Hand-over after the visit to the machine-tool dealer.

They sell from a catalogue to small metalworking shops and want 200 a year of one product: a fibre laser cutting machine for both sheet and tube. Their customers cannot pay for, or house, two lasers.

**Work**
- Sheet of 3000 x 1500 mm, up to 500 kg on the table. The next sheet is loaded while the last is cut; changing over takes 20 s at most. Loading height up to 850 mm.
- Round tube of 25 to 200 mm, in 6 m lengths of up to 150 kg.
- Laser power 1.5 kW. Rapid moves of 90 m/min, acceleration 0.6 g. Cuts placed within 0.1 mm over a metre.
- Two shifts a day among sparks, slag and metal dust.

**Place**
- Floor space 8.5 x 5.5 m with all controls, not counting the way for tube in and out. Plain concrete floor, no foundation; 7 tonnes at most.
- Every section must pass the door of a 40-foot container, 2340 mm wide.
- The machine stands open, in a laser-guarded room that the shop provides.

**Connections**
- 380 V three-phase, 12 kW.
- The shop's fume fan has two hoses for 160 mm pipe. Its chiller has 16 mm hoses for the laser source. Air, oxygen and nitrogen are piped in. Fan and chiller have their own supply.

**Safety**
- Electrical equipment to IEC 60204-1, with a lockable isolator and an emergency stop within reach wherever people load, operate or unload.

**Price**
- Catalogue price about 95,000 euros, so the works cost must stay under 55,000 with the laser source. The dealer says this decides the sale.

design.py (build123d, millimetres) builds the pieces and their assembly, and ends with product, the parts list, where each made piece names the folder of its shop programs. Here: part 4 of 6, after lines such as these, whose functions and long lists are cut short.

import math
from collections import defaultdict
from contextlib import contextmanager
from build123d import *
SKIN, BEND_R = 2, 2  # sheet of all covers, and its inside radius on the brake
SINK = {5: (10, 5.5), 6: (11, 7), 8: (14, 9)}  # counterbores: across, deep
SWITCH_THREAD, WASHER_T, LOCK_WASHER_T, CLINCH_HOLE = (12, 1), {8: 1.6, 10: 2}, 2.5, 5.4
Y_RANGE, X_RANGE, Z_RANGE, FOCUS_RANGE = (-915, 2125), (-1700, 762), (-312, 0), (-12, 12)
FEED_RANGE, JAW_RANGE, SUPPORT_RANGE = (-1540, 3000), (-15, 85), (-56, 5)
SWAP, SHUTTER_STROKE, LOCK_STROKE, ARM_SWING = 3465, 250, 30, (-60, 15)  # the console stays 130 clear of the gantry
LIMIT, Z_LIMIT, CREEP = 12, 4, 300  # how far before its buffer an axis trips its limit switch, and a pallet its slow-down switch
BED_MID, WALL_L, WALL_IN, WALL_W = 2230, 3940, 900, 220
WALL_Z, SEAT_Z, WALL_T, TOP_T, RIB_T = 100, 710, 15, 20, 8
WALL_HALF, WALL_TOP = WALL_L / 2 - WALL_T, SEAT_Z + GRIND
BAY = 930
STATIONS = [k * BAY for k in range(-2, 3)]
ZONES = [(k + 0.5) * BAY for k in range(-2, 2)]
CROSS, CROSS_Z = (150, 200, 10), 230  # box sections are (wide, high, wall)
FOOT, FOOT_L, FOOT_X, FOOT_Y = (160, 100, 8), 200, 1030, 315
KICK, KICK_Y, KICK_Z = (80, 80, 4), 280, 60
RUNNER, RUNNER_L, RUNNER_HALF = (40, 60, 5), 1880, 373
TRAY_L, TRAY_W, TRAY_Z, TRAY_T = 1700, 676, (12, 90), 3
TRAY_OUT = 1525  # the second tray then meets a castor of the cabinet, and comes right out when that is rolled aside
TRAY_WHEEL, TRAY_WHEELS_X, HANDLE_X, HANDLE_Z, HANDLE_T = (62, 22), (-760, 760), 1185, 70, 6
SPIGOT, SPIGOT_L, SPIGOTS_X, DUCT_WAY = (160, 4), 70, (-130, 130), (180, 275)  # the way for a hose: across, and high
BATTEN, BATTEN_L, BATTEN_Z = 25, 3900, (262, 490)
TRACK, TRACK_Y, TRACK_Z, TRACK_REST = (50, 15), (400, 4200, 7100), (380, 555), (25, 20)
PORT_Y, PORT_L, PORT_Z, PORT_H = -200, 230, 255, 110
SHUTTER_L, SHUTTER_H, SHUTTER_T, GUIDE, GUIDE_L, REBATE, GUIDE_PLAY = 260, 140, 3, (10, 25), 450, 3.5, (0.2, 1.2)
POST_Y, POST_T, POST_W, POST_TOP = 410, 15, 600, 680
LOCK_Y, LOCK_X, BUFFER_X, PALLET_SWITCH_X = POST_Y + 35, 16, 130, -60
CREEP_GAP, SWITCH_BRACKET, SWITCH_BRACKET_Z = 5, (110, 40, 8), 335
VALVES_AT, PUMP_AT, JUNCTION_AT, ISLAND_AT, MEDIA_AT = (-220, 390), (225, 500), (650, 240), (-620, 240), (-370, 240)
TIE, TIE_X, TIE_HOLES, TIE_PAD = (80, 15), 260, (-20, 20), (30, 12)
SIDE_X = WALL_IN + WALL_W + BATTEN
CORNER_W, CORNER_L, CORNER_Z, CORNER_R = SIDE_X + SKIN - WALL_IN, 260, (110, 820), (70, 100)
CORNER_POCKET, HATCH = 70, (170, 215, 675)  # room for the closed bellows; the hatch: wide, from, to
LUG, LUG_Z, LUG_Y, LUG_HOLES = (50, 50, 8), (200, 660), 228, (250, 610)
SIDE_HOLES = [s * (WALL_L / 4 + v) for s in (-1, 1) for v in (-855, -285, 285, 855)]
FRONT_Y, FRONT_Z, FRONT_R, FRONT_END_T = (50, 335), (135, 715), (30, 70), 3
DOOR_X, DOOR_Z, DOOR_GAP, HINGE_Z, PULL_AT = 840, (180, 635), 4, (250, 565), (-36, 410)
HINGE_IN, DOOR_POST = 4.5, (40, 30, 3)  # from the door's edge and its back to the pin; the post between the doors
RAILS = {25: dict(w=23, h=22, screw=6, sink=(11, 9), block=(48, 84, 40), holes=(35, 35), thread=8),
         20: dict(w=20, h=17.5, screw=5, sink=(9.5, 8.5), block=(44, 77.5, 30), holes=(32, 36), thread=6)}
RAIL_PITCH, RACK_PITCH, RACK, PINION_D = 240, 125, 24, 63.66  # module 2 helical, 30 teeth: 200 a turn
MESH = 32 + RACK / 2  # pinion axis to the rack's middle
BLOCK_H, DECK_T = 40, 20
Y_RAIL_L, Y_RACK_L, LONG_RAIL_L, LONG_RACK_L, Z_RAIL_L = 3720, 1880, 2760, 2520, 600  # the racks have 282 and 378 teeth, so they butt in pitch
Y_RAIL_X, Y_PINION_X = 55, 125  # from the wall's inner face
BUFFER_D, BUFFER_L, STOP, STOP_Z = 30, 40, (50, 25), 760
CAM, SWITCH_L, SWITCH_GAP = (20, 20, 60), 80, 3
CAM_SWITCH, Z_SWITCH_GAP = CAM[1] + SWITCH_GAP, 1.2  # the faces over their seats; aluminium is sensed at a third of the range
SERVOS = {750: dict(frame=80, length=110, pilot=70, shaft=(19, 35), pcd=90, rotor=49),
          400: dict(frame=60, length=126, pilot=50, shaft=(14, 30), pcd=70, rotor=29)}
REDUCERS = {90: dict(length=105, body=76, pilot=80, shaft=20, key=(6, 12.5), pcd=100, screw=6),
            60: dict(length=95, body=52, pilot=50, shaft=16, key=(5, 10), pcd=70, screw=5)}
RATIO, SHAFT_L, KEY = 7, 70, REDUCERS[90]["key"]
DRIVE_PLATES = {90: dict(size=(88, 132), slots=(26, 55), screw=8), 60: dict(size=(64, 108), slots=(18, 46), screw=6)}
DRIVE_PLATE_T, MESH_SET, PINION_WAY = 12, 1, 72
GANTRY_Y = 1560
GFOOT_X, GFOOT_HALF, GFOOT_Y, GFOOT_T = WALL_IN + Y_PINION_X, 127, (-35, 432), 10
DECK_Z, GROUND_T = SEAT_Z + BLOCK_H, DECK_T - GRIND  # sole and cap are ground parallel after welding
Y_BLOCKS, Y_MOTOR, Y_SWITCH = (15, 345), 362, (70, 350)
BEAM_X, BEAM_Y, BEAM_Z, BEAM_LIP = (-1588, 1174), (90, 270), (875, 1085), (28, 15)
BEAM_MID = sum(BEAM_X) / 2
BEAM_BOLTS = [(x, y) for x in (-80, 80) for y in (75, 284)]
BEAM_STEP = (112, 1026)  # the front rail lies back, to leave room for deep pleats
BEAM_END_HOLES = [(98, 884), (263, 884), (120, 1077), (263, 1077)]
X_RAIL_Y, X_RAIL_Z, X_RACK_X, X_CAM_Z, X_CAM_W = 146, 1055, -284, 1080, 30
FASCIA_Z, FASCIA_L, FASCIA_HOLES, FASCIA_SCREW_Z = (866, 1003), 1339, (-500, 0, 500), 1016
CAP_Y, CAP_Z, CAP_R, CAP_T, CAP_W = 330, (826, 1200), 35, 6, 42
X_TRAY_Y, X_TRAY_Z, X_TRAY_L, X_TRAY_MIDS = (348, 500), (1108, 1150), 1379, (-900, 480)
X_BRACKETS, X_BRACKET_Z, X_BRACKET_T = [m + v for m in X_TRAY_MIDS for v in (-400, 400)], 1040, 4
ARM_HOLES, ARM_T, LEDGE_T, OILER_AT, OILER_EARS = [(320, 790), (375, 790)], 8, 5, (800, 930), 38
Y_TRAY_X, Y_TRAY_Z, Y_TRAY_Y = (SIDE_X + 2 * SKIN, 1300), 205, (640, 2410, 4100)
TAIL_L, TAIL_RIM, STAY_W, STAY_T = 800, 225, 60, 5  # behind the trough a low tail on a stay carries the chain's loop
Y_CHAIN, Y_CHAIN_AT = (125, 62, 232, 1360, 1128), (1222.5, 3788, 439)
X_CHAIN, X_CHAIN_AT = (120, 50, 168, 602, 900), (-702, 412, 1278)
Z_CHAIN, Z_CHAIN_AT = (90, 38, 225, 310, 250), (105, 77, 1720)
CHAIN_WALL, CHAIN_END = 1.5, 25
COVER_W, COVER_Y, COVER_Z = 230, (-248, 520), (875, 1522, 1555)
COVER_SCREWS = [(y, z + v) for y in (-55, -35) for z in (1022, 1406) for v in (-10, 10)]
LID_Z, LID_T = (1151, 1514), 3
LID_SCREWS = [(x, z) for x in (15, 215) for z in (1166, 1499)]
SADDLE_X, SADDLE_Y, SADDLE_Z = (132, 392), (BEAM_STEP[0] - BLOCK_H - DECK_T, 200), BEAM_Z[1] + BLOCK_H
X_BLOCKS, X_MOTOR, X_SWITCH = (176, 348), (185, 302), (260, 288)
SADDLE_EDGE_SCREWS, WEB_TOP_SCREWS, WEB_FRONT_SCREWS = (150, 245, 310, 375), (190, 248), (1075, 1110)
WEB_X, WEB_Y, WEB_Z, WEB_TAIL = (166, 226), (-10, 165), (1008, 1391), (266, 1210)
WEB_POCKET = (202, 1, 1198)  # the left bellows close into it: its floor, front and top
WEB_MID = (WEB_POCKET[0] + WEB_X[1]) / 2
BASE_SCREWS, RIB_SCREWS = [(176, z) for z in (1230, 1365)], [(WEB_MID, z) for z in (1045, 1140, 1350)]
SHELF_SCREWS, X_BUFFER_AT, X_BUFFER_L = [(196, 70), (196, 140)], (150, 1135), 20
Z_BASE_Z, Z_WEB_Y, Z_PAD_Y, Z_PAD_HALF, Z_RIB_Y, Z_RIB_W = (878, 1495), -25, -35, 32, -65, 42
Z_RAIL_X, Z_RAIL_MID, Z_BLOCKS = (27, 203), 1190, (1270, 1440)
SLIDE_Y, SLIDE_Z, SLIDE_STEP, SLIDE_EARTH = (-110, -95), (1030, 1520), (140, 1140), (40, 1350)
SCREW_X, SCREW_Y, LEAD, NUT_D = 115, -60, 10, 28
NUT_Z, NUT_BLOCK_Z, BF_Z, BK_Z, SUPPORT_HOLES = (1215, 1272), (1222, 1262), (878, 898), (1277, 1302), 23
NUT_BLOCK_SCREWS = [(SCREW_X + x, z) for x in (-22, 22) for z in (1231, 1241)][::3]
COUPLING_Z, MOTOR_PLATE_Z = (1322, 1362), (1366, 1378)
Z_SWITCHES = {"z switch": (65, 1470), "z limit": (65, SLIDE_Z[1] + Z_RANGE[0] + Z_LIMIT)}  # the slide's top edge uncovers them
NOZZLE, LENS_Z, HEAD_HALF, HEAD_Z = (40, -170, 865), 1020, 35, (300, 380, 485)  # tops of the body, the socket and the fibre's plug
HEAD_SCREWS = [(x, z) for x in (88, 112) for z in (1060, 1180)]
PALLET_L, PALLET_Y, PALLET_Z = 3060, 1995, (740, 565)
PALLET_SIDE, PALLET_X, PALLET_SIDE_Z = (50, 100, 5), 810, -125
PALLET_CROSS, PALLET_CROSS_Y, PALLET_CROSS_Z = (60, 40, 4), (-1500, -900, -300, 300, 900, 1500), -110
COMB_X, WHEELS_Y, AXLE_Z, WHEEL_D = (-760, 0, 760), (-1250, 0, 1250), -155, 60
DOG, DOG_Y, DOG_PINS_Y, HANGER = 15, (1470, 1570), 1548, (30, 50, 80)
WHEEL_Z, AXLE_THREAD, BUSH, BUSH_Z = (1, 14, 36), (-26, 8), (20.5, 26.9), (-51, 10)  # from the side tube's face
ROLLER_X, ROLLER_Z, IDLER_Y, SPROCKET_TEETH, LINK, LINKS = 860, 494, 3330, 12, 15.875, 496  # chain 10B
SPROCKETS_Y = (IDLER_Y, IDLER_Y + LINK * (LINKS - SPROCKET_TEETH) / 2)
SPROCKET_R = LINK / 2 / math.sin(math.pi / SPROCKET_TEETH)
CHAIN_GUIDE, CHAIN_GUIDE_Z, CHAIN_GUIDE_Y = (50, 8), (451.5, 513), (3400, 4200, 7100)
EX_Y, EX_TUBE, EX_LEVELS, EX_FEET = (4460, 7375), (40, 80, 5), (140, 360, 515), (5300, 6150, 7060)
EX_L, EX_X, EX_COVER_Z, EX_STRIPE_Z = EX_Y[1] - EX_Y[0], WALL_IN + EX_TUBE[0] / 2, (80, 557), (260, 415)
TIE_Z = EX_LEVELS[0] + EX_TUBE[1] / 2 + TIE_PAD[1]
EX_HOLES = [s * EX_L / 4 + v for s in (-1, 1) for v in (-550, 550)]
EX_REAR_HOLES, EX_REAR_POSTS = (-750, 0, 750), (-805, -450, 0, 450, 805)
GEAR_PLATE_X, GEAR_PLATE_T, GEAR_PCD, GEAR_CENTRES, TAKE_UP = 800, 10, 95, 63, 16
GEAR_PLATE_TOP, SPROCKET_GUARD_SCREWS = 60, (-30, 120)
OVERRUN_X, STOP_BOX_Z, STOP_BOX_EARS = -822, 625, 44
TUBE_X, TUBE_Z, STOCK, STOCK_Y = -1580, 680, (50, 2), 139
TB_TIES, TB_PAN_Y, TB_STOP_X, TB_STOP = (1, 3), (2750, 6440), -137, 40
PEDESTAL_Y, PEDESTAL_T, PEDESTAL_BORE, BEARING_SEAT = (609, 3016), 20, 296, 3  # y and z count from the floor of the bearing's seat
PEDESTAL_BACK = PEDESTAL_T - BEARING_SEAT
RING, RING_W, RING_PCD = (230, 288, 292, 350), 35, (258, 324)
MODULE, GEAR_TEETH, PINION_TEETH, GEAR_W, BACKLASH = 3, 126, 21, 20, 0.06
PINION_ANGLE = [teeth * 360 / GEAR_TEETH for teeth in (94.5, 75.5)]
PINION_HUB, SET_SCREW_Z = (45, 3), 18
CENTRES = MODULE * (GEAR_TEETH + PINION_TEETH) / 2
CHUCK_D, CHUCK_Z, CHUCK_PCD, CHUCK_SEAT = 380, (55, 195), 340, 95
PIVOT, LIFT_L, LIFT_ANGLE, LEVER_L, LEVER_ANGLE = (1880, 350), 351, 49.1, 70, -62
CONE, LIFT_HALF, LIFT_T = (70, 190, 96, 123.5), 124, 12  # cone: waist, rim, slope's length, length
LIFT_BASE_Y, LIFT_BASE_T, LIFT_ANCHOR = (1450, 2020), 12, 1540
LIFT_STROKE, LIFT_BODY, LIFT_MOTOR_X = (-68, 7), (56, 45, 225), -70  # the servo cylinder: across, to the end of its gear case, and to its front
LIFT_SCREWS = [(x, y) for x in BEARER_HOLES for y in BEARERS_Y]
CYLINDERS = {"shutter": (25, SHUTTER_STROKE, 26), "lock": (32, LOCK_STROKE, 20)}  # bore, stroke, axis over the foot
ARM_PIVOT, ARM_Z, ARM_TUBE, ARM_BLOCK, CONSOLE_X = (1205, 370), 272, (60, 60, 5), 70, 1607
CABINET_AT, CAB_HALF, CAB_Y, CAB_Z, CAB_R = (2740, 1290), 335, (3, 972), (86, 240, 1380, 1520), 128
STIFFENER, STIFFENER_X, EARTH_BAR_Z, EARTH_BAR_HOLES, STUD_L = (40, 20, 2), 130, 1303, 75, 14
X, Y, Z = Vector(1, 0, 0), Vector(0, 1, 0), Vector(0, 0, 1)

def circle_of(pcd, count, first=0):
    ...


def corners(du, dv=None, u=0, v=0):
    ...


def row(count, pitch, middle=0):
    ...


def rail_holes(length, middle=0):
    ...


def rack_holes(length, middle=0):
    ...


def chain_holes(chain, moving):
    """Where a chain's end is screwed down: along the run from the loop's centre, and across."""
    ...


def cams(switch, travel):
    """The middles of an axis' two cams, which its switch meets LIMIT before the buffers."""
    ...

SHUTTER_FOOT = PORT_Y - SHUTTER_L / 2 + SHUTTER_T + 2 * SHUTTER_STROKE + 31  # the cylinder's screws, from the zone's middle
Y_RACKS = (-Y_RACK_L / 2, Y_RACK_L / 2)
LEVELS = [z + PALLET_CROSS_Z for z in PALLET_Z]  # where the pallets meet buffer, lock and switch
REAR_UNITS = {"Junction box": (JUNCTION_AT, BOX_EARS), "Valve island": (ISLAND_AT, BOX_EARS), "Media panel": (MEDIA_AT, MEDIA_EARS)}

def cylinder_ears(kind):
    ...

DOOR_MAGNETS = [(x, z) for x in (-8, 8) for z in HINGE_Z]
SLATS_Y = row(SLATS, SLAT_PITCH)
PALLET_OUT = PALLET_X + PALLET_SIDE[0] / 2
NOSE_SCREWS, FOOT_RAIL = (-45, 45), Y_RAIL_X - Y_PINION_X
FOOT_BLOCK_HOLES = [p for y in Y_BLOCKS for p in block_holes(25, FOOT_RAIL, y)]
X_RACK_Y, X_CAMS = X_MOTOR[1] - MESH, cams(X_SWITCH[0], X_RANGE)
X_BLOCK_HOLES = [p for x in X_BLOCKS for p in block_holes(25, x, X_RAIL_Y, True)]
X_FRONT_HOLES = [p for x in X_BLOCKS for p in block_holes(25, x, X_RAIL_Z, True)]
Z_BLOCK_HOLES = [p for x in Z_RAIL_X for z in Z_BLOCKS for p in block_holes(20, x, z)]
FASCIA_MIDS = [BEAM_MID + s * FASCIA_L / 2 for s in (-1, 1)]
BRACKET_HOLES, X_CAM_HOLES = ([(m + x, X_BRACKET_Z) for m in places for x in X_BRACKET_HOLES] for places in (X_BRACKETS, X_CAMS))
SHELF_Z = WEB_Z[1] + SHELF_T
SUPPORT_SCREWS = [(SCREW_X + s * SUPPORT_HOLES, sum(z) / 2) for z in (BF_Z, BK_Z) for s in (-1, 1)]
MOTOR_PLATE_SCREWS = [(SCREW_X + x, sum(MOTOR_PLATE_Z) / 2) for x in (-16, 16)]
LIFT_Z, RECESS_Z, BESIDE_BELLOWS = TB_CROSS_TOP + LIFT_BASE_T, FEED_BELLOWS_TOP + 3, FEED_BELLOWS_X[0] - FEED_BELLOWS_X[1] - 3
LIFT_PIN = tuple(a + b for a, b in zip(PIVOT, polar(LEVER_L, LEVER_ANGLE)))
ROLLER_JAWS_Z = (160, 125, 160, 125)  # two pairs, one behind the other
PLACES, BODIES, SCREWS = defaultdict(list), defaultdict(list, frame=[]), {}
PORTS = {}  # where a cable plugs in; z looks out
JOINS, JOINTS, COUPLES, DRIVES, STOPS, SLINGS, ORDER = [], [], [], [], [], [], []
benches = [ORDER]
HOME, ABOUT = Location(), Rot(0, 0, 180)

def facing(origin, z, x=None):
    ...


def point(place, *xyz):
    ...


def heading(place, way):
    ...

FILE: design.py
def stand(name, places, body="frame"):
    """Notes copies of a piece, each on its body, and gives their names."""
    places = places if isinstance(places, list) else [places]
    first = len(PLACES[name]) + 1
    PLACES[name] += places
    copies = [f"{name}-{first + k}" for k in range(len(places))]
    for k, copy in enumerate(copies):
        BODIES[body if isinstance(body, str) else body[k]].append(copy)
    return copies


def put(copies, way=Z, travel=200):
    """One step: the copies come in from way, or along a path of several moves."""
    copies = list(copies)
    if not benches[-1]:
        benches[-1].append({"put": copies})
    elif isinstance(way, list):
        benches[-1].append({"put": copies, "path": [list(move) for move in way]})
    else:
        benches[-1].append({"put": copies, "from": list(way), "travel": travel})


def join(kind, these, those):
    """Each with each, where one side is a single copy; else pair by pair."""
    for a, b in zip(these * len(those) if len(these) == 1 else these, those * len(these) if len(those) == 1 else those):
        JOINS.append([a, b, kind])


def fit(name, places, way=Z, travel=200, body="frame", **joined):
    """Stands copies, puts them in as one step, and joins them: weld=[...] to each list of copies given."""
    copies = stand(name, places, body)
    put(copies, way, travel)
    for kind, lists in joined.items():
        for others in lists:
            join(kind, copies, others)
    return copies


@contextmanager
def aside(name, way=Z, travel=300):
    """What is fitted within is built on the bench, and then goes in as one."""
    benches.append([])
    yield
    steps = benches.pop()
    benches[-1].append({"group": name, "steps": steps})
    put(["@" + name], way, travel)


def screws(kind, d, length, place, way, level, points, body="frame", travel=0):
    """Screws whose heads look along way and bear at level, on points as for holes; all in the coordinates of place."""
    name = f"{kind} screw M{d}x{length}"
    SCREWS[name] = (kind, d, length)
    spot = lambda u, v: (level, u, v) if way.X else (u, level, v) if way.Y else (u, v, level)
    return fit(name, [place * facing(spot(*p), way) for p in points], heading(place, way), travel or length + 2, body)


def joint(name, kind, on, at, axis, moves=None, **more):
    JOINTS.append({"name": name, "type": kind, "on": on, "moves": moves or name, "at": list(at), "axis": list(axis), **more})


def drive(name, fixed, moving, rated, peak, speed, **more):
    DRIVES.append({"joint": name, "by": [fixed, moving], "rated": rated, "peak": peak, "speed": speed, **more})


def stop(name, at, a, b):
    STOPS.append({"joint": name, "at": at, "between": [a, b]})


def linear_guide(rail, size, length, place, blocks, fixed, moving):
    """A rail with its blocks on it, screwed down; blocks are places along it."""
    copies = stand(rail, place, fixed) + stand("Guide block" if size == 25 else "Z guide block", [place * Pos(0, y, 0) for y in blocks], moving)
    put(copies, heading(place, Z), 60)
    data = RAILS[size]
    screw_down = lambda ys: screws("Cap", data["screw"], size, place, Z, data["h"] - data["sink"][1], [(0, y) for y in ys], fixed)
    covered = {y: k for y in rail_holes(length) for k, at in enumerate(blocks) if abs(y - at) < data["block"][1] / 2 + 6}
    screw_down([y for y in rail_holes(length) if y not in covered])
    for y, k in covered.items():  # the block is pushed aside for this one
        screw_down([y])
        benches[-1][-1]["aside"] = {copies[k + 1]: list(heading(place, Y) * math.copysign(100, blocks[k] - blocks[1 - k]))}


def rack_run(name, length, place, body="frame"):
    copy = fit(name, place, Z, 60, body)
    screws("Cap", 6, 30, place, Z, RACK - 7, [(0, y) for y in rack_holes(length)], body)
    return copy


def block_screws(place, level, points, body):
    """A steel deck onto its guide blocks; the washers lock the screws and keep their tips off the holes' floors."""
    fit("Lock washer", [place * Pos(*p, level) for p in points], Z, 20, body)
    screws("Cap", 6, 30, place, Z, level + LOCK_WASHER_T, points, body)


def jacks(places, feet, out):
    """A levelling screw in each tube foot, turned with a spanner through the foot's open end."""
    fit("Nut M20", [place * Pos(0, 0, FOOT[2]) for place in places], out, FOOT_L, weld=[feet])
    fit("Jack screw", places, [Z * 27, out * FOOT_L])


def switch(name, place, seat, body, way=1, kind="Proximity switch"):
    """An inductive switch, its face at the place. Its gap is set by its thread, and a nut locks it at seat."""
    fit(kind, place, heading(place, Z), SWITCH_L, body)
    fit("Switch nut", place * facing((0, 0, seat), Z * way), heading(place, Z * way), SWITCH_L, body)
    PORTS[name] = place * Pos(0, 0, SWITCH_L)


def creep_switch(name, y):
    """It looks up at the lower pallet's side tube, whose end passes it CREEP before either stop."""
    face = PALLET_Z[1] + PALLET_SIDE_Z - PALLET_SIDE[1] / 2 - CREEP_GAP
    switch(name, facing((PALLET_X, y, face), -Z), face - SWITCH_BRACKET_Z - SWITCH_BRACKET[2], "frame", -1, "Pallet switch")


def earth(name, place, metal, body="frame"):
    fit("Earth stud", place, heading(place, Z), 30, body, weld=[metal])
    PORTS[name] = place * Pos(0, 0, STUD_L)


def servo_socket(watts):
    return facing((SERVOS[watts]["frame"] / 2 + 8, 0, SERVOS[watts]["length"] - 11), X)


def geared_servo(name, deck, body, size=90, turn=0, socket=90, pinion=None):
    """A reducer and its 750 W servo on their plate, which sets the mesh along the deck's x. Gives the pinion, the servo's case and its rotor."""
    data, plate, up, small = REDUCERS[size], DRIVE_PLATES[size], heading(deck, Z), size < 90
    kind, place = "Small reducer" if small else "Reducer", deck * Pos(0, 0, DRIVE_PLATE_T)
    top = place * Pos(0, 0, data["length"]) * Rot(0, 0, socket)
    with aside(name + " drive", [up * 62, heading(deck, Y) * 10, up * 100] if pinion else up, 100):
        fit("Small drive plate" if small else "Drive plate", deck, body=body)
        output, hub = stand(kind + " output", place * Rot(0, 0, turn), name + " pinion"), stand(kind + " input", place, name + " motor")
        put(stand(kind + " housing", place, body) + output + hub, up, 80)
        screws("Flat", data["screw"], 20, deck, -Z, 0, circle_of(data["pcd"], 4, 45), body, SHAFT_L)
        pinion = pinion and fit(pinion, place, -up, 40, name + " pinion", press=[output])
        case, rotor = stand("Servo case", top, body), stand("Servo rotor", top, name + " motor")
        put(case + rotor, up, 60)
        screws("Cap", 5, 16, top, Z, 8, circle_of(SERVOS[750]["pcd"], 4, 45), body, SERVOS[750]["length"] + 20)
    fit("Lock washer" if small else "Washer", [place * Pos(*p) for p in corners(*plate["slots"])], up, 20, body)
    screws("Cap", plate["screw"], 25, place, Z, LOCK_WASHER_T if small else WASHER_T[8], corners(*plate["slots"]), body)
    PORTS[name] = top * servo_socket(750)
    join("clamp", hub, rotor)
    joint(name + " pinion", "hinge", body, place.position, up)
    joint(name + " motor", "hinge", body, place.position, up)
    COUPLES.append({"follows": name + " motor", "drive": name + " pinion", "ratio": RATIO, "between": hub + output, "unit": True})
    return pinion, case[0], rotor[0]


def rack_drive(name, axis, sense, place, body, racks, size=90, socket=90):
    pinion, case, rotor = geared_servo(name, place, body, size, socket=socket, pinion="Rack pinion" if size == 90 else "Small rack pinion")
    COUPLES.append({"follows": name + " pinion", "drive": axis, "ratio": sense * 360 / (math.pi * PINION_D), "between": pinion + racks, "unit": True})
    return case, rotor


def cylinder(kind, name, place, force, speed, out):
    """A footed air cylinder, its rod out or in, and the slide that it works."""
    _, stroke, foot = CYLINDERS[kind]
    barrel, rod = stand(kind.title() + " cylinder", place), stand(kind.title() + " rod", place * Pos(0, 0, 0 if out else -stroke), name)
    put(barrel + rod, [heading(place, -Z) * 14, heading(place, X) * 220])
    screws("Cap", 6, 16, place, X, 6 - foot, [(s * cylinder_ears(kind), 20) for s in (-1, 1)], travel=220)
    joint(name, "slide", "frame", place.position, heading(place, -Z if out else Z), range=[0, stroke])
    drive(name, barrel[0], rod[0], force, force, speed)


def hood(name, place, fixed, ends, moving):
    """Bellows."""
    SLINGS.append([fit(name, place, Z, 200, moving, glue=[[end] for end in ends])[0], moving, fixed])


def lay_chain(name, chain, place, body, other, nuts):
    """An energy chain, screwed down at its fixed end."""
    copy = stand(name, place, body)
    benches[-1].append({"put": copy, "in_place": "threaded"})
    SLINGS.append([copy[0], body, other])
    screws("Button", 5, 10, place, Z, CHAIN_WALL - chain[2], chain_holes(chain, False), body)
    if nuts:
        fit("Nut M5", [place * facing((u, v, -chain[2] - SKIN), -Z) for u, v in chain_holes(chain, False)], -Z, 10, body)
    return chain, place, other


def hook_on(chain, place, body):
    """Screws down a chain's moving end."""
    screws("Button", 5, 8, place, Z, chain[2] - chain[1] + CHAIN_WALL, chain_holes(chain, True), body)


# 2.39 and 8.36 N m through 7 : 1 on the pinion, 100 m/min at 3500 rpm. The gantry's 345 kg reach 0.8 g, with a tenth of the peak to spare;
# each of its servos, whose rotor has 3.2e-4 kg m2, drives 11 times its own inertia.
SERVO_N, SERVO_PEAK_N, TOP_SPEED = 510, 1780, 1667
WALLS = {1: Pos(WALL_IN, BED_MID, 0), -1: Pos(-WALL_IN, BED_MID, 0) * ABOUT}
SIDES = {1: HOME, -1: ABOUT}
GANTRY, TUBE, CABINET = Pos(0, GANTRY_Y, 0), Pos(TUBE_X, 0, 0), Pos(*CABINET_AT, 0)
GEARMOTOR_AT = Pos(GEAR_PLATE_X, SPROCKETS_Y[1], ROLLER_Z)
PALLETS = {"upper pallet": (Pos(0, PALLET_Y, PALLET_Z[0]), 1), "lower pallet": (Pos(0, PALLET_Y + SWAP, PALLET_Z[1]), -1)}  # and the run of the chain
FEET_Y = [FOOT_Y + k * BAY for k in range(5)]
STAY_Y, TROUGH_SCREWS = sum(EX_Y) / 2 + EX_HOLES[0], [(y, BATTEN_Z[0]) for y in SIDE_HOLES if BED_MID + y > Y_TRAY_Y[0]]
TRAYS_Y = [y + BAY / 2 for y in FEET_Y[:4]]
CREEP_Y = (PALLET_Y + PALLET_L / 2 + CREEP, PALLET_Y + SWAP + PALLET_L / 2 - CREEP)
kept = {}  # copies that later steps need


def weld_bed():
    feet = {1: fit("Bed foot", [Pos(FOOT_X, y, 0) for y in FEET_Y])}
    feet[-1] = fit("Bed foot", [Pos(-FOOT_X, y, 0) for y in FEET_Y[::2]]) + fit("Tie foot", [Pos(-FOOT_X, FEET_Y[k], 0) for k in TB_TIES])
    for s, ys in ((1, FEET_Y), (-1, FEET_Y[::2] + FEET_Y[1::2])):
        jacks([Pos(s * FOOT_X, y, 0) for y in ys], feet[s], X * s)
    soles, inner = {}, {}
    for s, wall in WALLS.items():
        out = X * s
        with aside(f"wall {s:+}", out, 800):
            soles[s] = sole = fit("Wall sole", wall)
            inner[s] = fit("Wall inner plate", wall, weld=[sole])
            fit("Wall rib", [wall * Pos(0, y, 0) for y in STATIONS[1:4]], out, weld=[sole, inner[s]])
            ends = fit("Wall end", [wall * Pos(0, e * (WALL_L - WALL_T) / 2, 0) for e in (-s, s)], Z, 700, weld=[sole, inner[s]])
            outer = fit("Wall outer plate", wall, out, weld=[sole, ends])
            kept["top", s] = top = fit("Wall top", wall, weld=[inner[s], outer, ends])
            fit("Batten", [wall * Pos(WALL_W + BATTEN / 2, 0, z) for z in BATTEN_Z], out, weld=[outer])
            for end, e in zip(ends, (-1, 1)):
                fit("Cover lug", facing((s * (WALL_IN + SKIN), BED_MID + e * WALL_L / 2, sum(LUG_Z) / 2), Z * s * e, out), Y * e, weld=[[end]])
            kept["y stops", s] = [GANTRY_Y + GFOOT_Y[k] + Y_RANGE[k] + (2 * k - 1) * (BUFFER_L + STOP[1] / 2) for k in (0, 1)]
            fit("Stop block", [Pos(s * GFOOT_X, y, 0) for y in kept["y stops", s]], weld=[top])
            fit("Switch cam", [Pos(s * (GFOOT_X + Y_SWITCH[0]), y, WALL_TOP) for y in cams(GANTRY_Y + Y_SWITCH[1], Y_RANGE)], weld=[top])
            tracks = fit("Bed track", [Pos(s * (WALL_IN - TRACK[0] / 2), TRACK_Y[0], z - TRACK[1] / 2) for z in TRACK_Z], -out, weld=[inner[s]])
            fit("Track rest", [Pos(s * (WALL_IN - TRACK_REST[0] / 2), TRACK_Y[1], z - TRACK[1]) for z in TRACK_Z], -out, weld=[inner[s], tracks])
            fit("Hose shield", [wall * Pos(0, y, 0) for y in ZONES], -out, weld=[inner[s]])
            guides = [wall * Pos(0, y + PORT_Y + (GUIDE_L - SHUTTER_L) / 2 - 5, PORT_Z) * Rot(turn, 0, 0) * Pos(0, 0, -SHUTTER_H / 2 - play)
                      for y in ZONES for turn, play in zip((0, 180), GUIDE_PLAY)]
            fit("Shutter guide", guides, -out, weld=[inner[s]])
            if s > 0:
                fit("Bed chain guide", [Pos(WALL_IN - CHAIN_GUIDE[0] / 2, CHAIN_GUIDE_Y[0], z) for z in CHAIN_GUIDE_Z], -out, weld=[inner[s]])
                fit("Switch bracket", Pos(PALLET_X, CREEP_Y[0], 0), -out, weld=[inner[s]])
                fit("Arm pad", Pos(WALL_IN + WALL_W, ARM_PIVOT[1], 0), out, weld=[outer])
        join("weld", sole, feet[s])
        if s > 0:
            beams = fit("Cross beam", [Pos(0, BED_MID + y, CROSS_Z) for y in STATIONS[:4]], -X, weld=[inner[s]])
            beams += fit("Outlet beam", Pos(0, BED_MID + STATIONS[4], CROSS_Z), -X, weld=[inner[s]])
    join("weld", inner[-1], beams)
    both = list(soles.values())
    fit("Kick bar", Pos(0, KICK_Y, KICK_Z), -Y, 300, weld=both)
    runners = [fit("Tray runner", [Pos(0, y, WALL_Z) * SIDES[e] * Pos(0, RUNNER_HALF, 0) * Rot(180, 0, 0) for y in TRAYS_Y], X, 2200, weld=both) for e in SIDES]
    kept["beams"] = beams
    fit("Lock post", Pos(0, POST_Y, 0), Z, 400, weld=[beams[:1]])
    rear = BED_MID + STATIONS[4] + CROSS[0] / 2
    fit("Fume spigot", [Pos(x, rear, CROSS_Z) for x in SPIGOTS_X], Y, weld=[beams[4:]])
    ties = fit("Exchange tie", [Pos(s * TIE_X, EX_Y[0] + EX_TUBE[0], TIE_Z) for s in (-1, 1)], Y, weld=[beams[4:]])
    earth("bed", Pos(TIE_X, rear + 50, TIE_Z + TIE[1]), ties[1:])
    for k, y in enumerate(TRAYS_Y):
        build_scrap_tray(f"scrap tray {k + 1}", Pos(0, y, 0), runners[0][k])
    for name, ((x, z), ears) in REAR_UNITS.items():
        panel = facing((x, rear, z), Y, X)
        fit(name, panel, Y)
        screws("Cap", 6, 12, panel, Z, 3, [(s * ears, 0) for s in SIDES])


def build_scrap_tray(body, place, runner):
    """It rolls out to the right on the floor; 70 kg with its slag take about 20 N."""
    with aside(body, X, TRAY_OUT):
        pan = fit("Scrap tray", place, body=body)
        ends = fit("Scrap tray end", [place * Pos(s * (TRAY_L + TRAY_T) / 2, 0, 0) for s in (-1, 1)], body=body, weld=[pan])
        handle = fit("Tray handle", place, X, body=body, weld=[ends[1:]])
        for k, (x, s) in enumerate((x, s) for x in TRAY_WHEELS_X for s in SIDES):
            name, hub = f"{body} wheel {k + 1}", place * facing((x, s * TRAY_W / 2, TRAY_WHEEL[0] / 2), Y * s)
            put(stand("Tray wheel stud", hub, body) + stand("Tray wheel", hub, name), Y * s, 30)
            fit("Nut M8", hub * facing((0, 0, -TRAY_T), -Z), -Y * s, 20, body)
            joint(name, "hinge", body, hub.position, Y)
    hemmed = CAB_Y[0] < place.position.Y - CABINET_AT[1] < CAB_Y[1]
    joint(body, "slide", "frame", place.position, X, range=[0, TRAY_OUT], comes_out=not hemmed, lifts_off=True)
    stop(body, 0, handle[0], runner)
    if hemmed:
        stop(body, TRAY_OUT, handle[0], "Castor-1")


def fit_out_bed():
    for s, wall in WALLS.items():
        for k, y in enumerate(ZONES):
            name, shut = f"{'right' if s > 0 else 'left'} shutter {k + 1}", wall * Pos(-0.2, y + PORT_Y, PORT_Z)
            fit("Shutter", shut, [heading(wall, Y) * GUIDE_L, heading(wall, -X) * 220], body=name)
            cylinder("shutter", name, wall * facing((-CYLINDERS["shutter"][2], y + SHUTTER_FOOT + 20, PORT_Z), -Y, -X), 260, 300, True)
            fit("Nut M8", shut * facing((0.2 - CYLINDERS["shutter"][2], -SHUTTER_L / 2, 0), -Y), [heading(wall, -Y) * 12, heading(wall, -X) * 220], body=name)
    fit("Slag chute", [Pos(0, BED_MID + y, CROSS_Z + CROSS[1] / 2) for y in STATIONS[1:4]], Z, 500, rests=[kept["beams"][1:4]])
    face = POST_Y + POST_T
    kept["pallet buffers"] = fit("Buffer", [facing((x, face, z), Y) for z in LEVELS for x in (-BUFFER_X, BUFFER_X)], Y, 30)
    # A pallet that overruns is stopped by its tongue on the post, 1 short of its switch
    fit("Pallet switch", [facing((PALLET_SWITCH_X, face + BUFFER_L - 5, z), -Y) for z in LEVELS], Y, SWITCH_L)
    fit("Switch nut", [facing((PALLET_SWITCH_X, POST_Y, z), -Y) for z in LEVELS], -Y, 40)
    creep_switch("bed creep", CREEP_Y[0])
    for name, z in zip(("upper lock", "lower lock"), LEVELS):
        cylinder("lock", name, facing((LOCK_X + LOCK_STROKE + 36, LOCK_Y, z), -X, Y), 430, 100, False)
    for name, (x, z) in (("Valve block", VALVES_AT), ("Oil pump", PUMP_AT)):
        panel = facing((x, POST_Y, z), -Y, X)
        fit(name, panel, -Y)
        screws("Cap", 6, 12, panel, Z, 3, [(-58, 0), (58, 0)])


def build_exchange_frame():
    middle, rear, low = sum(EX_Y) / 2, EX_Y[1] - EX_TUBE[0] / 2, EX_LEVELS[0]
    with aside("exchange frame", Y, 600):
        cross = fit("Exchange cross tube", [Pos(0, y, low) for y in (EX_Y[0] + EX_TUBE[0] / 2, *EX_FEET, rear)])
        fit("Tie pad", [Pos(s * TIE_X, EX_Y[0] + EX_TUBE[0] / 2, TIE_Z - TIE_PAD[1]) for s in SIDES], weld=[cross[:1]])
        backs = fit("Rear post", [Pos(x, rear, 0) * Rot(0, 0, 90) for x in EX_REAR_POSTS], weld=[cross[-1:]])
        top = fit("Exchange cross tube", Pos(0, rear, EX_LEVELS[2]), weld=[backs])
        for s, side in SIDES.items():
            rails = fit("Exchange rail", Pos(s * EX_X, middle, low) * side, X * s, weld=[cross])
            spots = [Pos(s * (EX_X - 85), y, 0) for y in EX_FEET]
            jacks(spots, fit("Bed foot", spots, -Z, weld=[cross[1:4], rails]), X * s)
            for level, name in enumerate(("Lower post", "Upper post")):
                posts = fit(name, [Pos(s * EX_X, y, 0) for y in (EX_Y[0] + 45, *EX_FEET, EX_Y[1] - 45)], X * s, weld=[rails[-1:]])
                rails += fit("Exchange rail", Pos(s * EX_X, middle, EX_LEVELS[level + 1]) * side, X * s, weld=[posts])
            join("weld", rails[2:], top)
            fit("Exchange track", [Pos(s * (WALL_IN - TRACK[0] / 2), TRACK_Y[1], z - TRACK[1] / 2) for z in TRACK_Z], -X * s, weld=[rails[1:]])
            if s > 0:
                guides = fit("Exchange chain guide", [Pos(WALL_IN - CHAIN_GUIDE[0] / 2, CHAIN_GUIDE_Y[1], z) for z in CHAIN_GUIDE_Z], -X)
                join("weld", guides[:1], posts[:4])
                join("weld", guides[1:], rails[2:])
                fit("Switch bracket", Pos(PALLET_X, CREEP_Y[1], 0), -X, weld=[rails[1:2]])
        fit("Gearmotor plate", GEARMOTOR_AT, -Y, weld=[backs[-1:], top])
        fit("Overrun stop", Pos(OVERRUN_X, rear, TRACK_Z[1]), weld=[top])
        creep_switch("exchange creep", CREEP_Y[1])
        kept["lower pallet"] = build_pallet("lower pallet", -Y, PALLET_L + 100)
    screws("Cap", 8, 25, HOME, Z, TIE_Z + TIE[1], [(s * TIE_X + x, EX_Y[0] + EX_TUBE[0] / 2) for s in SIDES for x in TIE_HOLES])


def cover_exchange_frame():
    for s, side in SIDES.items():
        skin = Pos(s * (EX_X + EX_TUBE[0] / 2), sum(EX_Y) / 2, 0) * side
        fit("Exchange cover", [skin * Pos(0, e * EX_L / 4, 0) for e in (-1, 1)], X * s)
        fit("Exchange panel", skin * Pos(SKIN, 0, 0), X * s)
        screws("Button", 5, 8, skin, X, SKIN, [(y, EX_LEVELS[0]) for y in EX_HOLES[s > 0:]])  # the trough's stay takes the first on the right
        screws("Button", 5, 10, skin, X, 2 * SKIN, [(y, EX_LEVELS[1]) for y in EX_HOLES])
    fit("Exchange rear cover", Pos(0, EX_Y[1], 0), Y)
    screws("Button", 5, 8, HOME, Y, EX_Y[1] + SKIN, [(x, z) for x in EX_REAR_HOLES for z in EX_LEVELS[::2]])
    box = facing((OVERRUN_X, EX_Y[1] - EX_TUBE[0] / 2 + 6, STOP_BOX_Z), Y, X)
    fit("Stop box", box, Y)
    screws("Cap", 5, 12, box, Z, 3, [(s * STOP_BOX_EARS, 0) for s in SIDES])


def fit_troughs():
    fit("Front trough", Pos(Y_TRAY_X[0], Y_TRAY_Y[0], 0), X)
    with aside("rear trough", X):
        trough = fit("Rear trough", Pos(Y_TRAY_X[0], Y_TRAY_Y[1], 0))
        tail = fit("Trough tail", Pos(Y_TRAY_X[0], Y_TRAY_Y[2], 0), Y, weld=[trough])
        fit("Trough stay", Pos(0, STAY_Y, 0), -Z, weld=[tail])
    screws("Button", 6, 16, WALLS[1], X, Y_TRAY_X[0] + SKIN - WALL_IN, TROUGH_SCREWS)
    screws("Cap", 5, 12, HOME, X, EX_X + EX_TUBE[0] / 2 + SKIN + STAY_T, [(STAY_Y, EX_LEVELS[0])])


def build_pallet(body, way, travel):
    """Gives its dog, its front tube and its combs."""
    place, run = PALLETS[body]
    with aside(body, way, travel):
        cross = fit("Pallet cross tube", [place * Pos(0, y, PALLET_CROSS_Z) for y in PALLET_CROSS_Y], body=body)
        sides = {s: fit("Pallet side", place * Pos(s * PALLET_X, 0, PALLET_SIDE_Z), X * s, body=body, weld=[cross]) for s in (-1, 1)}
        combs = [fit("Slat comb", place * Pos(x, 0, 0), body=body, weld=[cross]) for x in COMB_X]
        fit("Pallet rim", [place * Pos(0, s * (PALLET_L / 2 - 10), 0) for s in (-1, 1)], body=body, weld=[cross[::5]])
        fit("Lock tongue", place * Pos(0, -PALLET_L / 2, PALLET_CROSS_Z), -Y, body=body, weld=[cross[:1]])
        flank = sides[1]
        if run > 0:
            flank = fit("Dog hanger", place * Pos(PALLET_OUT, 0, PALLET_SIDE_Z - PALLET_SIDE[1] / 2), -Z, body=body, weld=[flank])
        dog = fit("Chain dog", Pos(PALLET_OUT, place.position.Y, ROLLER_Z + run * SPROCKET_R), X, body=body, weld=[flank])
        for s, side in sides.items():
            out, hubs = X * s, [place * facing((s * PALLET_OUT, y, AXLE_Z), X * s) for y in WHEELS_Y]
            fit("Axle bush", hubs, out, 70, body, weld=[side])
            for k, hub in enumerate(hubs):
                name, seat = f"{body} wheel {3 * (s > 0) + k + 1}", hub * Pos(0, 0, BUSH_Z[1])
                with aside(name, out, 60):
                    wheel = fit("Pallet wheel", hub, body=name)
                    outer = stand("Wheel bearing outer", seat, name)
                    put(outer + stand("Wheel bearing inner", seat, body), -out, 30)
                    join("press", wheel, outer)
                    fit("Circlip", seat, -out, 15, name, snap=[wheel])
                joint(name, "hinge", body, hub.position, X)
            fit("Wheel axle", hubs, out, 70, body)
    return dog, cross[0], combs


def fit_pallets():
    """One chain swaps them: its upper run pulls the upper pallet and its lower run the lower."""
    kept["upper pallet"] = build_pallet("upper pallet", Z, 400)
    dogs, fronts, combs = zip(*(kept[body] for body in PALLETS))
    ways = ([X * 23, -Y * 300, -Z * 60, -X * 300, Z * 300], [X * 23, Y * 140, Z * 300])
    for (body, (place, run)), way in zip(PALLETS.items(), ways):
        link = facing((ROLLER_X, place.position.Y + DOG_PINS_Y, ROLLER_Z + run * SPROCKET_R), -X, Y)
        fit("Attachment link", link, way, body=body)
        fit("Link nut", [link * Pos(x, 0, ROLLER_X - PALLET_OUT) for x in row(2, LINK)], -X, 15, body)
    front, back = (facing((ROLLER_X, y, ROLLER_Z), X, Y) for y in SPROCKETS_Y)
    driver = fit("Drive sprocket", back, Z, 150, "sprocket")
    motor, shaft = stand("Gearmotor", GEARMOTOR_AT), stand("Gearmotor shaft", GEARMOTOR_AT * facing((0, 0, 0), X, Y), "sprocket")
    put(motor + shaft, [-X * 90, Z * 500])
    join("press", driver, shaft)
    fit("Washer", [GEARMOTOR_AT * facing((GEAR_PLATE_T, *p), X) for p in circle_of(GEAR_PCD, 4, 45)], X, 10)
    screws("Cap", 8, 25, GEARMOTOR_AT, X, GEAR_PLATE_T + WASHER_T[8], circle_of(GEAR_PCD, 4, 45))
    idler = stand("Idler sprocket", front, "idler")
    put(stand("Idler stud", front) + idler, [-X * 130, Y * 300, Z * 400])
    chain = stand("Roller chain", Pos(ROLLER_X, IDLER_Y, ROLLER_Z))
    ORDER.append({"put": chain, "in_place": "wound"})
    fit("Sprocket guard", GEARMOTOR_AT)
    screws("Button", 5, 10, GEARMOTOR_AT, Z, GEAR_PLATE_TOP + SKIN, [(GEAR_PLATE_T / 2, y) for y in SPROCKET_GUARD_SCREWS])
    for (body, (place, _)), comb in zip(PALLETS.items(), combs):
        fit("Slat", [place * Pos(0, y, 0) for y in SLATS_Y], Z, 120, body, rests=comb[::2])
    joint("sprocket", "hinge", "frame", back.position, -X)
    joint("idler", "hinge", "frame", front.position, -X)
    joint("upper pallet", "slide", "frame", (0, PALLET_Y, TRACK_Z[1]), Y, range=[0, SWAP], lifts_off=True)
    joint("lower pallet", "slide", "frame", (0, PALLET_Y + SWAP, TRACK_Z[0]), Y, range=[-SWAP, 0], lifts_off=True)
    per_mm = 180 / (math.pi * SPROCKET_R)
    COUPLES.append({"follows": "idler", "drive": "sprocket", "between": idler + driver, "belt": chain[0]})
    COUPLES.append({"follows": "sprocket", "drive": "upper pallet", "ratio": per_mm, "between": driver + dogs[0], "belt": chain[0]})
    COUPLES.append({"follows": "lower pallet", "drive": "sprocket", "ratio": -1 / per_mm, "between": dogs[1] + driver, "belt": chain[0]})
    drive("upper pallet", motor[0], shaft[0], 3900, 5850, 296, brake=True)  # 120 N m at 93 rpm, and half as much again from the inverter
    # From the slow-down switch the inverter ramps to 30 mm/s within 200, so the buffers take under 1 J; a swap lasts 17 s
    stop("upper pallet", 0, fronts[0], kept["pallet buffers"][0])
    stop("upper pallet", SWAP, fronts[1], kept["pallet buffers"][2])


def build_gantry():
    on = {"body": "gantry"}
    feet = {s: GANTRY * Pos(s * GFOOT_X, 0, 0) for s in WALLS}
    for s, wall in WALLS.items():
        blocks = [s * (GANTRY_Y + y - BED_MID) for y in Y_BLOCKS]
        linear_guide("Gantry rail", 25, Y_RAIL_L, wall * Pos(Y_RAIL_X, 0, SEAT_Z), blocks, "frame", "gantry")
        racks = [rack_run("Gantry rack", Y_RACK_L, wall * Pos(Y_PINION_X + MESH, s * y, SEAT_Z)) for y in Y_RACKS][0]
        buffers = [fit("Buffer", facing((s * GFOOT_X, y - e * STOP[1] / 2, STOP_Z), -Y * e), -Y * e, 30) for y, e in zip(kept["y stops", s], (-1, 1))]
        foot, side = feet[s], "right" if s > 0 else "left"
        with aside(side + " foot"):
            sole = fit("Foot sole" if s > 0 else "Left foot sole", foot, **on)
            web = fit("Foot web", foot * Pos(0, 175, 0), **on, weld=[sole])
            cheeks = fit("Foot side", [foot * Pos(e * (GFOOT_HALF - GFOOT_T / 2), 0, 0) for e in (-s, s)], **on, weld=[sole, web])
            fit("Foot cap", foot, **on, weld=[cheeks])
            kept["foot end", s] = fit("Foot end", foot, Y, **on, weld=[cheeks])
        block_screws(foot, DECK_Z + GROUND_T, [(s * x, y) for x, y in FOOT_BLOCK_HOLES], **on)
        servo = rack_drive(side + " y", "y", -s, foot * Pos(0, Y_MOTOR, DECK_Z + GROUND_T), "gantry", racks)
        switch(side + " switch", foot * Pos(s * Y_SWITCH[0], Y_SWITCH[1], SEAT_Z + CAM_SWITCH), BLOCK_H + GROUND_T - CAM_SWITCH, **on)
        with aside(side + " nose", -Y, 150):
            kept["nose", s] = nose = fit("Foot nose", foot, **on)
            fit("Foot nose cheek", [foot * Pos(e * (GFOOT_HALF + 0.5 + SKIN / 2), 0, 0) for e in (-1, 1)], **on, weld=[nose])
        screws("Button", 6, 12, foot, -Y, GFOOT_Y[0], [(x, DECK_Z + DECK_T / 2) for x in NOSE_SCREWS], **on)
        if s > 0:
            stop("y", Y_RANGE[0], nose[0], buffers[0][0])
            stop("y", Y_RANGE[1], kept["foot end", s][0], buffers[1][0])
    fit("Beam", GANTRY, Z, 300, **on)
    screws("Cap", 10, 30, GANTRY, Z, BEAM_Z[0] + BEAM_LIP[1], [(s * GFOOT_X + x, y) for s in (-1, 1) for x, y in BEAM_BOLTS], **on)
    joint("y", "slide", "frame", (0, GANTRY_Y, DECK_Z), Y, "gantry", range=Y_RANGE, after={"feed": FEED_RANGE[1]})
    drive("y", *servo, 2 * SERVO_N, 2 * SERVO_PEAK_N, TOP_SPEED)
    along = [x - BEAM_MID for x in X_BLOCKS]
    linear_guide("Long rail", 25, LONG_RAIL_L, GANTRY * facing((BEAM_MID, X_RAIL_Y, BEAM_Z[1]), Z, -Y), along, "gantry", "carriage")
    linear_guide("Long rail", 25, LONG_RAIL_L, GANTRY * facing((BEAM_MID, BEAM_STEP[0], X_RAIL_Z), -Y, -Z), along, "gantry", "carriage")
    kept["x rack"] = rack_run("Long rack", LONG_RACK_L, GANTRY * Pos(X_RACK_X, X_RACK_Y, BEAM_Z[1]) * Rot(0, 0, -90), "gantry")
    fit("Beam cam", [GANTRY * Pos(x, 0, 0) for x in X_CAMS], Y, 60, **on)
    screws("Cap", 5, 12, GANTRY, Y, BEAM_Y[1] + X_BRACKET_T, X_CAM_HOLES, **on)
    oiler = GANTRY * facing((OILER_AT[0], BEAM_Y[1], OILER_AT[1]), Y, X)
    fit("Oil distributor", oiler, Y, 60, **on)  # its fine tubes to the blocks and pinions are left out
    screws("Cap", 5, 12, oiler, Z, 3, [(s * OILER_EARS, 0) for s in SIDES], **on)
    fit("Fascia", [GANTRY * Pos(x, 0, 0) for x in FASCIA_MIDS], -Y, **on)
    screws("Button", 5, 10, GANTRY, -Y, BEAM_Y[0] - SKIN, [(m + x, FASCIA_SCREW_Z) for m in FASCIA_MIDS for x in FASCIA_HOLES], **on)
    for k, middle in enumerate(X_TRAY_MIDS):
        with aside(f"beam trough {k + 1}", Y):
            trough = fit("Beam trough", GANTRY * Pos(middle, 0, 0), **on)
            fit("Trough bracket", [GANTRY * Pos(x, 0, 0) for x in X_BRACKETS[2 * k:2 * k + 2]], -Z, **on, weld=[trough])
    screws("Cap", 8, 16, GANTRY, Y, BEAM_Y[1] + X_BRACKET_T, BRACKET_HOLES, **on)
    for s, side, end in ((-1, "Left", BEAM_X[0]), (1, "Right", BEAM_X[1])):
        inward = GANTRY * facing((end, *X_BUFFER_AT), -X * s)
        with aside(side.lower() + " cap", X * s):
            kept["cap", s] = plate = fit(side + " cap", GANTRY * Pos(end + s * CAP_T / 2, 0, 0), **on)
            fit(side + " cap rim", GANTRY * Pos(end - s * CAP_W / 2 + 0.5 * (s > 0), 0, 0), -X * s, **on, weld=[plate])
            kept["x buffer", s] = fit("Small buffer", inward, -X * s, 20, **on)
        screws("Flat", 6, 20, GANTRY, X * s, end + s * CAP_T, BEAM_END_HOLES, **on)
        fit("Cap panel", GANTRY * Pos(end + s * (CAP_T + SKIN / 2), 0, 0), X * s, **on, glue=[plate])  # foam tape
    with aside("chain arm", X):
        arm = fit("Chain arm", feet[1] * Pos(GFOOT_HALF, 0, 0), **on)
        fit("Chain ledge", Pos(Y_CHAIN_AT[0], Y_CHAIN_AT[1] - Y_CHAIN[4], Y_CHAIN_AT[2] + Y_CHAIN[2] - Y_CHAIN[1]), X, **on, weld=[arm])
    screws("Cap", 8, 16, feet[1], X, GFOOT_HALF + ARM_T, ARM_HOLES, **on)

def build_carriage():
    on, deck_top = {"body": "carriage"}, SADDLE_Z + DECK_T
    with aside("saddle"):
        deck = fit("Saddle deck", GANTRY, **on)
        fit("Saddle apron", GANTRY, -Z, **on)
        screws("Cap", 8, 25, GANTRY, Z, deck_top - SINK[8][1], [(x, SADDLE_Y[0] + DECK_T / 2) for x in SADDLE_EDGE_SCREWS], **on)
    screws("Cap", 6, 20, GANTRY, Z, deck_top - SINK[6][1], X_BLOCK_HOLES, **on)
    screws("Cap", 6, 20, GANTRY, -Y, SADDLE_Y[0] + SINK[6][1], X_FRONT_HOLES, **on)
    kept["web"] = fit("Saddle web", GANTRY, **on)
    screws("Cap", 8, 80, GANTRY, Z, WEB_TAIL[1], [(WEB_MID, y) for y in WEB_TOP_SCREWS], **on)
    screws("Cap", 8, 80, GANTRY, -Y, WEB_Y[0], [(WEB_MID, z) for z in WEB_FRONT_SCREWS], **on)
    servo = rack_drive("x", "x", -1, GANTRY * Pos(*X_MOTOR, deck_top) * Rot(0, 0, 90), "carriage", kept["x rack"], 60, 180)
    switch("x switch", GANTRY * Pos(*X_SWITCH, X_CAM_Z + SWITCH_GAP), deck_top - X_CAM_Z - SWITCH_GAP, **on)
    joint("x", "slide", "gantry", point(GANTRY, X_MOTOR[0], X_RAIL_Y, SADDLE_Z), X, "carriage", range=X_RANGE)
    drive("x", *servo, SERVO_N, SERVO_PEAK_N, TOP_SPEED)
    for s, at in zip((-1, 1), X_RANGE):
        stop("x", at, deck[0], kept["x buffer", s][0])

    fit("Z base", GANTRY, -Y, **on)
    screws("Cap", 8, 30, GANTRY, -Y, Z_WEB_Y, BASE_SCREWS, **on)
    screws("Cap", 8, 70, GANTRY, -Y, Z_RIB_Y + SINK[8][1], RIB_SCREWS, **on)
    for name, (x, z) in Z_SWITCHES.items():
        switch(name, GANTRY * facing((x, SLIDE_Y[1] + Z_SWITCH_GAP, z), Y), Z_WEB_Y - SLIDE_Y[1] - Z_SWITCH_GAP, way=-1, **on)
    for x in Z_RAIL_X:
        linear_guide("Z rail", 20, Z_RAIL_L, GANTRY * facing((x, Z_RIB_Y, Z_RAIL_MID), -Y, X), [z - Z_RAIL_MID for z in Z_BLOCKS], "carriage", "slide")
    axis = GANTRY * Pos(SCREW_X, SCREW_Y, 0)
    with aside("ball screw", -Y):
        fit("Nut block", GANTRY, body="slide")
        screw, nut = stand("Ball screw", axis, "z screw"), stand("Ball nut", axis, "slide")
        put(screw + nut, Z, 400)
        screws("Cap", 5, 12, axis, Z, NUT_Z[1] - 5.5, circle_of(38, 4, 45), "slide")
        for name, z, way, at in (("Fixed support", NUT_Z[1], Z, Z_RANGE[1]), ("End support", BF_Z[1], -Z, Z_RANGE[0])):
            buffer = fit("Z buffer", axis * Pos(0, 0, z), way, 100, **on)
            housing, race = stand(name, axis, "carriage"), stand(name + " ring", axis, "z screw")
            put(housing + race, way, 100)
            join("glue", buffer, housing)
            join("press", race, screw)
            stop("z", at, nut[0], buffer[0])
    screws("Cap", 6, 60, GANTRY, -Y, SCREW_Y - 18, SUPPORT_SCREWS, **on)
    coupling = fit("Coupling", axis, Z, 60, "z screw", clamp=[screw])
    fit("Z motor plate", GANTRY, -Y, **on)
    screws("Cap", 6, 25, GANTRY, Y, WEB_Y[0], MOTOR_PLATE_SCREWS, **on)
    top = axis * Pos(0, 0, MOTOR_PLATE_Z[1])
    PORTS["z"] = top * servo_socket(400)
    case, rotor = stand("Z servo case", top, "carriage"), stand("Z servo rotor", top, "z screw")
    put(case + rotor, Z, 150)
    screws("Cap", 5, 16, top, Z, 8, circle_of(SERVOS[400]["pcd"], 4, 45), **on)
    join("clamp", coupling, rotor)
    fit("Z slide", GANTRY, -Y, body="slide")
    screws("Cap", 5, 20, GANTRY, -Y, SLIDE_Y[0], Z_BLOCK_HOLES, "slide")
    screws("Button", 5, 10, GANTRY, -Y, SLIDE_Y[0], [SLIDE_EARTH], "slide")
    screws("Cap", 6, 25, GANTRY, -Y, SLIDE_Y[0], NUT_BLOCK_SCREWS, "slide")
    head, lens = stand("Cutting head", GANTRY * Pos(*NOZZLE), "slide"), stand("Focus lens", GANTRY * Pos(*NOZZLE[:2], LENS_Z), "lens")
    put(head + lens, -Y)
    screws("Cap", 6, 20, GANTRY, -Y, SLIDE_Y[0] - 10, HEAD_SCREWS, "slide")
    joint("z", "slide", "carriage", point(axis, 0, 0, NUT_Z[0]), Z, "slide", range=Z_RANGE, after={"upper pallet": SWAP})
    joint("z screw", "hinge", "carriage", point(axis, 0, 0, BK_Z[0]), Z)
    joint("focus", "slide", "slide", point(GANTRY, *NOZZLE[:2], LENS_Z), Z, "lens", range=FOCUS_RANGE)
    COUPLES.append({"follows": "z screw", "drive": "z", "ratio": -360 / LEAD, "between": screw + nut, "unit": True})
    drive("z", case[0], rotor[0], 720, 2500, 500, brake=True)  # 1.27 and 4.46 N m on a lead of 10
    drive("focus", head[0], lens[0], 20, 40, 100)
    with aside("chain shelf"):
        shelf = fit("Chain shelf", GANTRY, **on)
        fit("Chain angle", GANTRY * Pos(Z_CHAIN_AT[0], Z_CHAIN_AT[1] + Z_CHAIN[2], SHELF_Z), **on, weld=[shelf])
    screws("Cap", 6, 16, GANTRY, Z, SHELF_Z, SHELF_SCREWS, **on)


def close_gantry():
    on = {"body": "carriage"}
    across = lambda x: GANTRY * Pos(x, 0, 0) * Rot(0, 0, 90)
    hood("Left bellows", across(WEB_POCKET[0]), "gantry", kept["cap", -1] + kept["web"], "carriage")
    hood("Right bellows", across(BEAM_X[1]), "gantry", kept["cap", 1] + kept["web"], "carriage")
    for s in WALLS:
        hood("Front bellows", Pos(s * GFOOT_X, CORNER_L - CORNER_POCKET, 0), "frame", kept["corner", s, -1] + kept["nose", s], "gantry")
        hood("Rear bellows", Pos(s * GFOOT_X, GANTRY_Y + GFOOT_Y[1], 0), "frame", kept["corner", s, 1] + kept["foot end", s], "gantry")
    hook_on(*lay_chain("Gantry chain", Y_CHAIN, facing(Y_CHAIN_AT, Z, -Y), "frame", "gantry", True))
    hook_on(*lay_chain("Beam chain", X_CHAIN, GANTRY * Pos(*X_CHAIN_AT), "gantry", "carriage", True))
    loop = lay_chain("Head chain", Z_CHAIN, GANTRY * facing(Z_CHAIN_AT, -Y, -Z), "carriage", "slide", False)
    with aside("carriage cover", Z, 700):  # threaded over the head's chain, whose end is then screwed on through the window
        wrap = fit("Carriage wrap", GANTRY, **on)
        fit("Clinch nut", [GANTRY * facing((x, COVER_Y[0] + SKIN, z), Y) for x, z in LID_SCREWS], Y, 20, **on, press=[wrap])
        fit("Left carriage side", GANTRY, -X, **on, weld=[wrap])
        fit("Right carriage side", GANTRY * Pos(COVER_W - SKIN, 0, 0), X, **on, weld=[wrap])
    screws("Button", 5, 10, GANTRY, -X, 0, COVER_SCREWS, **on)
    screws("Button", 5, 10, GANTRY, X, COVER_W, COVER_SCREWS, **on)
    hook_on(*loop)
    fit("Carriage lid", GANTRY * Pos(0, COVER_Y[0], 0), -Y, 40, **on)
    screws("Flat", 4, 10, GANTRY, -Y, COVER_Y[0] - LID_T, LID_SCREWS, **on)


def cover_bed():
    for s, wall in WALLS.items():
        skin, out = wall * Pos(SIDE_X - WALL_IN, 0, 0), X * s
        for e in (-1, 1):
            place = Pos(s * (WALL_IN + CORNER_W / 2), BED_MID + e * (WALL_L / 2 + CORNER_L), 0) * SIDES[-e]
            with aside(f"corner {s:+}{e:+}", Y * e):
                wrap = fit("Hatch corner wrap" if (s, e) == (-1, -1) else "Corner wrap", place)
                for f in (-1, 1):
                    vented = (s, e, f) == (1, -1, 1)
                    fit("Vented cheek" if vented else "Corner cheek", place * Pos(f * (CORNER_W - SKIN) / 2, 0, 0), heading(place, X * f), weld=[wrap])
                kept["corner", s, e] = fit("Corner back", place, -Y * e, weld=[wrap])
            fit("Console side cover" if (s, e) == (1, -1) else "Side cover", skin * Pos(0, s * e * WALL_L / 4, 0), out)
        screws("Button", 8, 12, HOME, -out, s * WALL_IN, [(2 * BED_MID - LUG_Y, z) for z in LUG_HOLES])
        fit("Side panel", [skin * Pos(1.5 * SKIN, 0, 0) * turn for turn in SIDES.values()], out)
        screws("Button", 6, 16, skin, X, 2 * SKIN, [(y, z) for y in SIDE_HOLES for z in BATTEN_Z if s < 0 or (y, z) not in TROUGH_SCREWS])


def hang_doors():
    middle, edge = sum(DOOR_Z) / 2, DOOR_X - DOOR_GAP - HINGE_IN
    doors = {-1: "left door", 1: "right door"}
    hinges = {s: [Pos(s * edge, FRONT_Y[0] + SKIN + HINGE_IN, z) for z in HINGE_Z] for s in doors}
    named = lambda s, part: f"Hinge {part}" if s > 0 else f"Left hinge {part}"
    with aside("front", -Y, 400):
        panel = fit("Front panel", HOME)
        fit("Front panel end", [Pos(s * (WALL_IN - FRONT_END_T / 2), 0, 0) for s in (-1, 1)], Y, 400, weld=[panel])
        post = fit("Door post", Pos(0, FRONT_Y[0] + SKIN, 0), Y, 400, weld=[panel])
        fit("Magnet", [facing((x, FRONT_Y[0] + SKIN + 0.1, z), Y) for x, z in DOOR_MAGNETS], -Y, 20, glue=[post])
        for s, body in doors.items():
            sockets, pins = stand(named(s, "socket"), hinges[s], body), stand(named(s, "pin"), hinges[s])
            put(sockets + pins, Y, 100)
            join("weld", pins, panel)
            leaf = fit("Door" if s > 0 else "Pull door", Pos(1.5 * s, FRONT_Y[0], middle) * Rot(0, 90 - 90 * s, 0), -Y, body=body, weld=[sockets])
            joint(body, "hinge", "frame", hinges[s][0].position, Z * s, range=[0, 90])
            stop(body, 0, leaf[0], post[0])
            kept[body] = leaf
        fit("Door pull", facing((PULL_AT[0], FRONT_Y[0], middle), -Y, X), -Y, 30, "left door", snap=[kept["left door"]])
    for s in WALLS:
        screws("Button", 8, 16, HOME, -X * s, s * (WALL_IN - FRONT_END_T), [(LUG_Y, z) for z in LUG_HOLES])


JAW_N = (1500, 5000)  # the rear jaws are closed by wedges, which lock themselves


def chuck(which, name, on):
    """Bearing, ring gear, drive, body and jaws, on a pedestal that stands already."""
    base, body = TUBE * facing((0, PEDESTAL_Y[which], TUBE_Z), -Y, X), name + " chuck"
    seat, turn = base * Rot(0, 0, PINION_ANGLE[which]) * Pos(CENTRES, 0, 0), 180 + 6 * 360 / PINION_TEETH  # a tooth in mesh, the set screw to one side
    put(stand("Chuck bearing outer", base, on) + stand("Chuck bearing inner", base, body), -Y, 100)
    screws("Cap", 8, 20, base, -Z, SINK[8][1] - PEDESTAL_BACK, circle_of(RING_PCD[1], 6), on, 45)
    _, case, rotor = geared_servo(body, seat * Pos(0, 0, -PEDESTAL_BACK) * Rot(180, 0, 0), on, turn=-turn, socket=180 * which)
    gear = fit("Ring gear", base, -Y, 100, body)
    screws("Cap", 8, 30, base, Z, RING_W + GEAR_W, circle_of(RING_PCD[0], 6), body)
    pinion = fit("Chuck pinion", seat * Rot(0, 0, turn), -Y, 100, body + " pinion")
    screws("Set", 6, 10, seat * Rot(0, 0, turn), X, KEY[1] + 10, [(0, SET_SCREW_Z)], body + " pinion", 40)
    jaws = [f"{name} jaw {k + 1}" for k in range(4)]
    turns = [base * Rot(0, 0, 90 * k + 45 * which) for k in range(4)]
    places = [t * Pos(STOCK[0] / 2, 0, CHUCK_Z[1] if which else z) for t, z in zip(turns, ROLLER_JAWS_Z)]
    unit, grips = stand(body.capitalize(), base, body), stand("Grip jaw" if which else "Roller jaw", places, jaws)
    put(unit + grips, -Y, 150)
    screws("Cap", 10, 55, base, Z, CHUCK_SEAT, circle_of(CHUCK_PCD, 4), body, 170)
    joint(body, "hinge", on, base.position, Y)
    COUPLES.append({"follows": body + " pinion", "drive": body, "ratio": -GEAR_TEETH / PINION_TEETH, "between": pinion + gear})
    drive(body, case, rotor, 92, 320, 500)  # 2.39 and 8.36 N m through 42 : 1
    for jaw, grip, place in zip(jaws, grips, places):
        joint(jaw, "slide", body, place.position, heading(place, X), range=JAW_RANGE)
        drive(jaw, unit[0], grip, JAW_N[which], JAW_N[which], 50, brake=bool(which))


def build_tube_support():
    pivot = TUBE * Pos(0, *PIVOT)
    arm, outside = pivot * Rot(LIFT_ANGLE, 0, 0), LIFT_HALF + LIFT_T
    beside, ram = LIFT_T + 0.5, TUBE * facing((0, LIFT_ANCHOR + 30, LIFT_PIN[1]), Y, X)
    with aside("tube support", Z, 400):
        base = fit("Lift base", TUBE * Pos(0, PIVOT[0], 0))
        fit("Pivot lug", [pivot * Pos(s * (outside + 0.25 + LIFT_T / 2), 0, 0) for s in (-1, 1)], weld=[base])
        fit("Anchor lug", TUBE * Pos(beside - 0.25, LIFT_ANCHOR, LIFT_PIN[1]), weld=[base])
        with aside("support arm"):
            on = {"body": "support"}
            hub = fit("Lift hub", arm, **on)
            fit("Lift lever", pivot * Pos(beside - 0.25, 0, 0) * Rot(LEVER_ANGLE, 0, 0), X, **on, weld=[hub])
            arms = fit("Lift arm", [arm * Pos(s * (LIFT_HALF + LIFT_T / 2), 0, 0) for s in (-1, 1)], **on, weld=[hub])
            fit("Lift strap", arm * Pos(0, 180, 0), **on, weld=[arms])
            with aside("support roller"):
                fit("Roller axle", arm * Pos(0, LIFT_L, 0), **on)
                for s, name in ((-1, "left roller"), (1, "right roller")):
                    cone = arm * facing((0.15 * s, LIFT_L, 0), X * s)
                    fit("Roller cone", cone, X * s, 130, name)
                    joint(name, "hinge", "support", cone.position, X)
            for s in (-1, 1):
                screws("Cap", 10, 25, arm, X * s, s * outside, [(LIFT_L, 0)], **on)
        for s in (-1, 1):
            fit("Pivot screw", pivot * facing((s * (outside + beside), 0, 0), X * s), X * s, 30, **on)
        barrel, rod = stand("Lift cylinder", ram, "support cylinder"), stand("Lift rod", ram, "support rod")
        put(barrel + rod, [-X * 40, -Y * 120, Z * 150])
        fit("Pivot screw", TUBE * facing((-beside / 2, LIFT_ANCHOR, LIFT_PIN[1]), -X), -X, 30)
        fit("Pivot screw", TUBE * facing((-beside / 2, *LIFT_PIN), -X), -X, 30, "support")
    screws("Cap", 8, 25, TUBE, Z, LIFT_Z, LIFT_SCREWS)
    joint("support", "hinge", "frame", pivot.position, X, range=SUPPORT_RANGE)
    joint("support cylinder", "hinge", "frame", (TUBE_X, LIFT_ANCHOR, LIFT_PIN[1]), X)
    joint("support rod", "slide", "support cylinder", ram.position, Y, range=LIFT_STROKE)
    # 1.27 N m through 5 : 1 on a lead of 5 push with 6.4 kN; the drive limits the peak. It sets the roller's height for each tube, and its brake holds it.
    drive("support", barrel[0], rod[0], 400, 600, 40, brake=True)
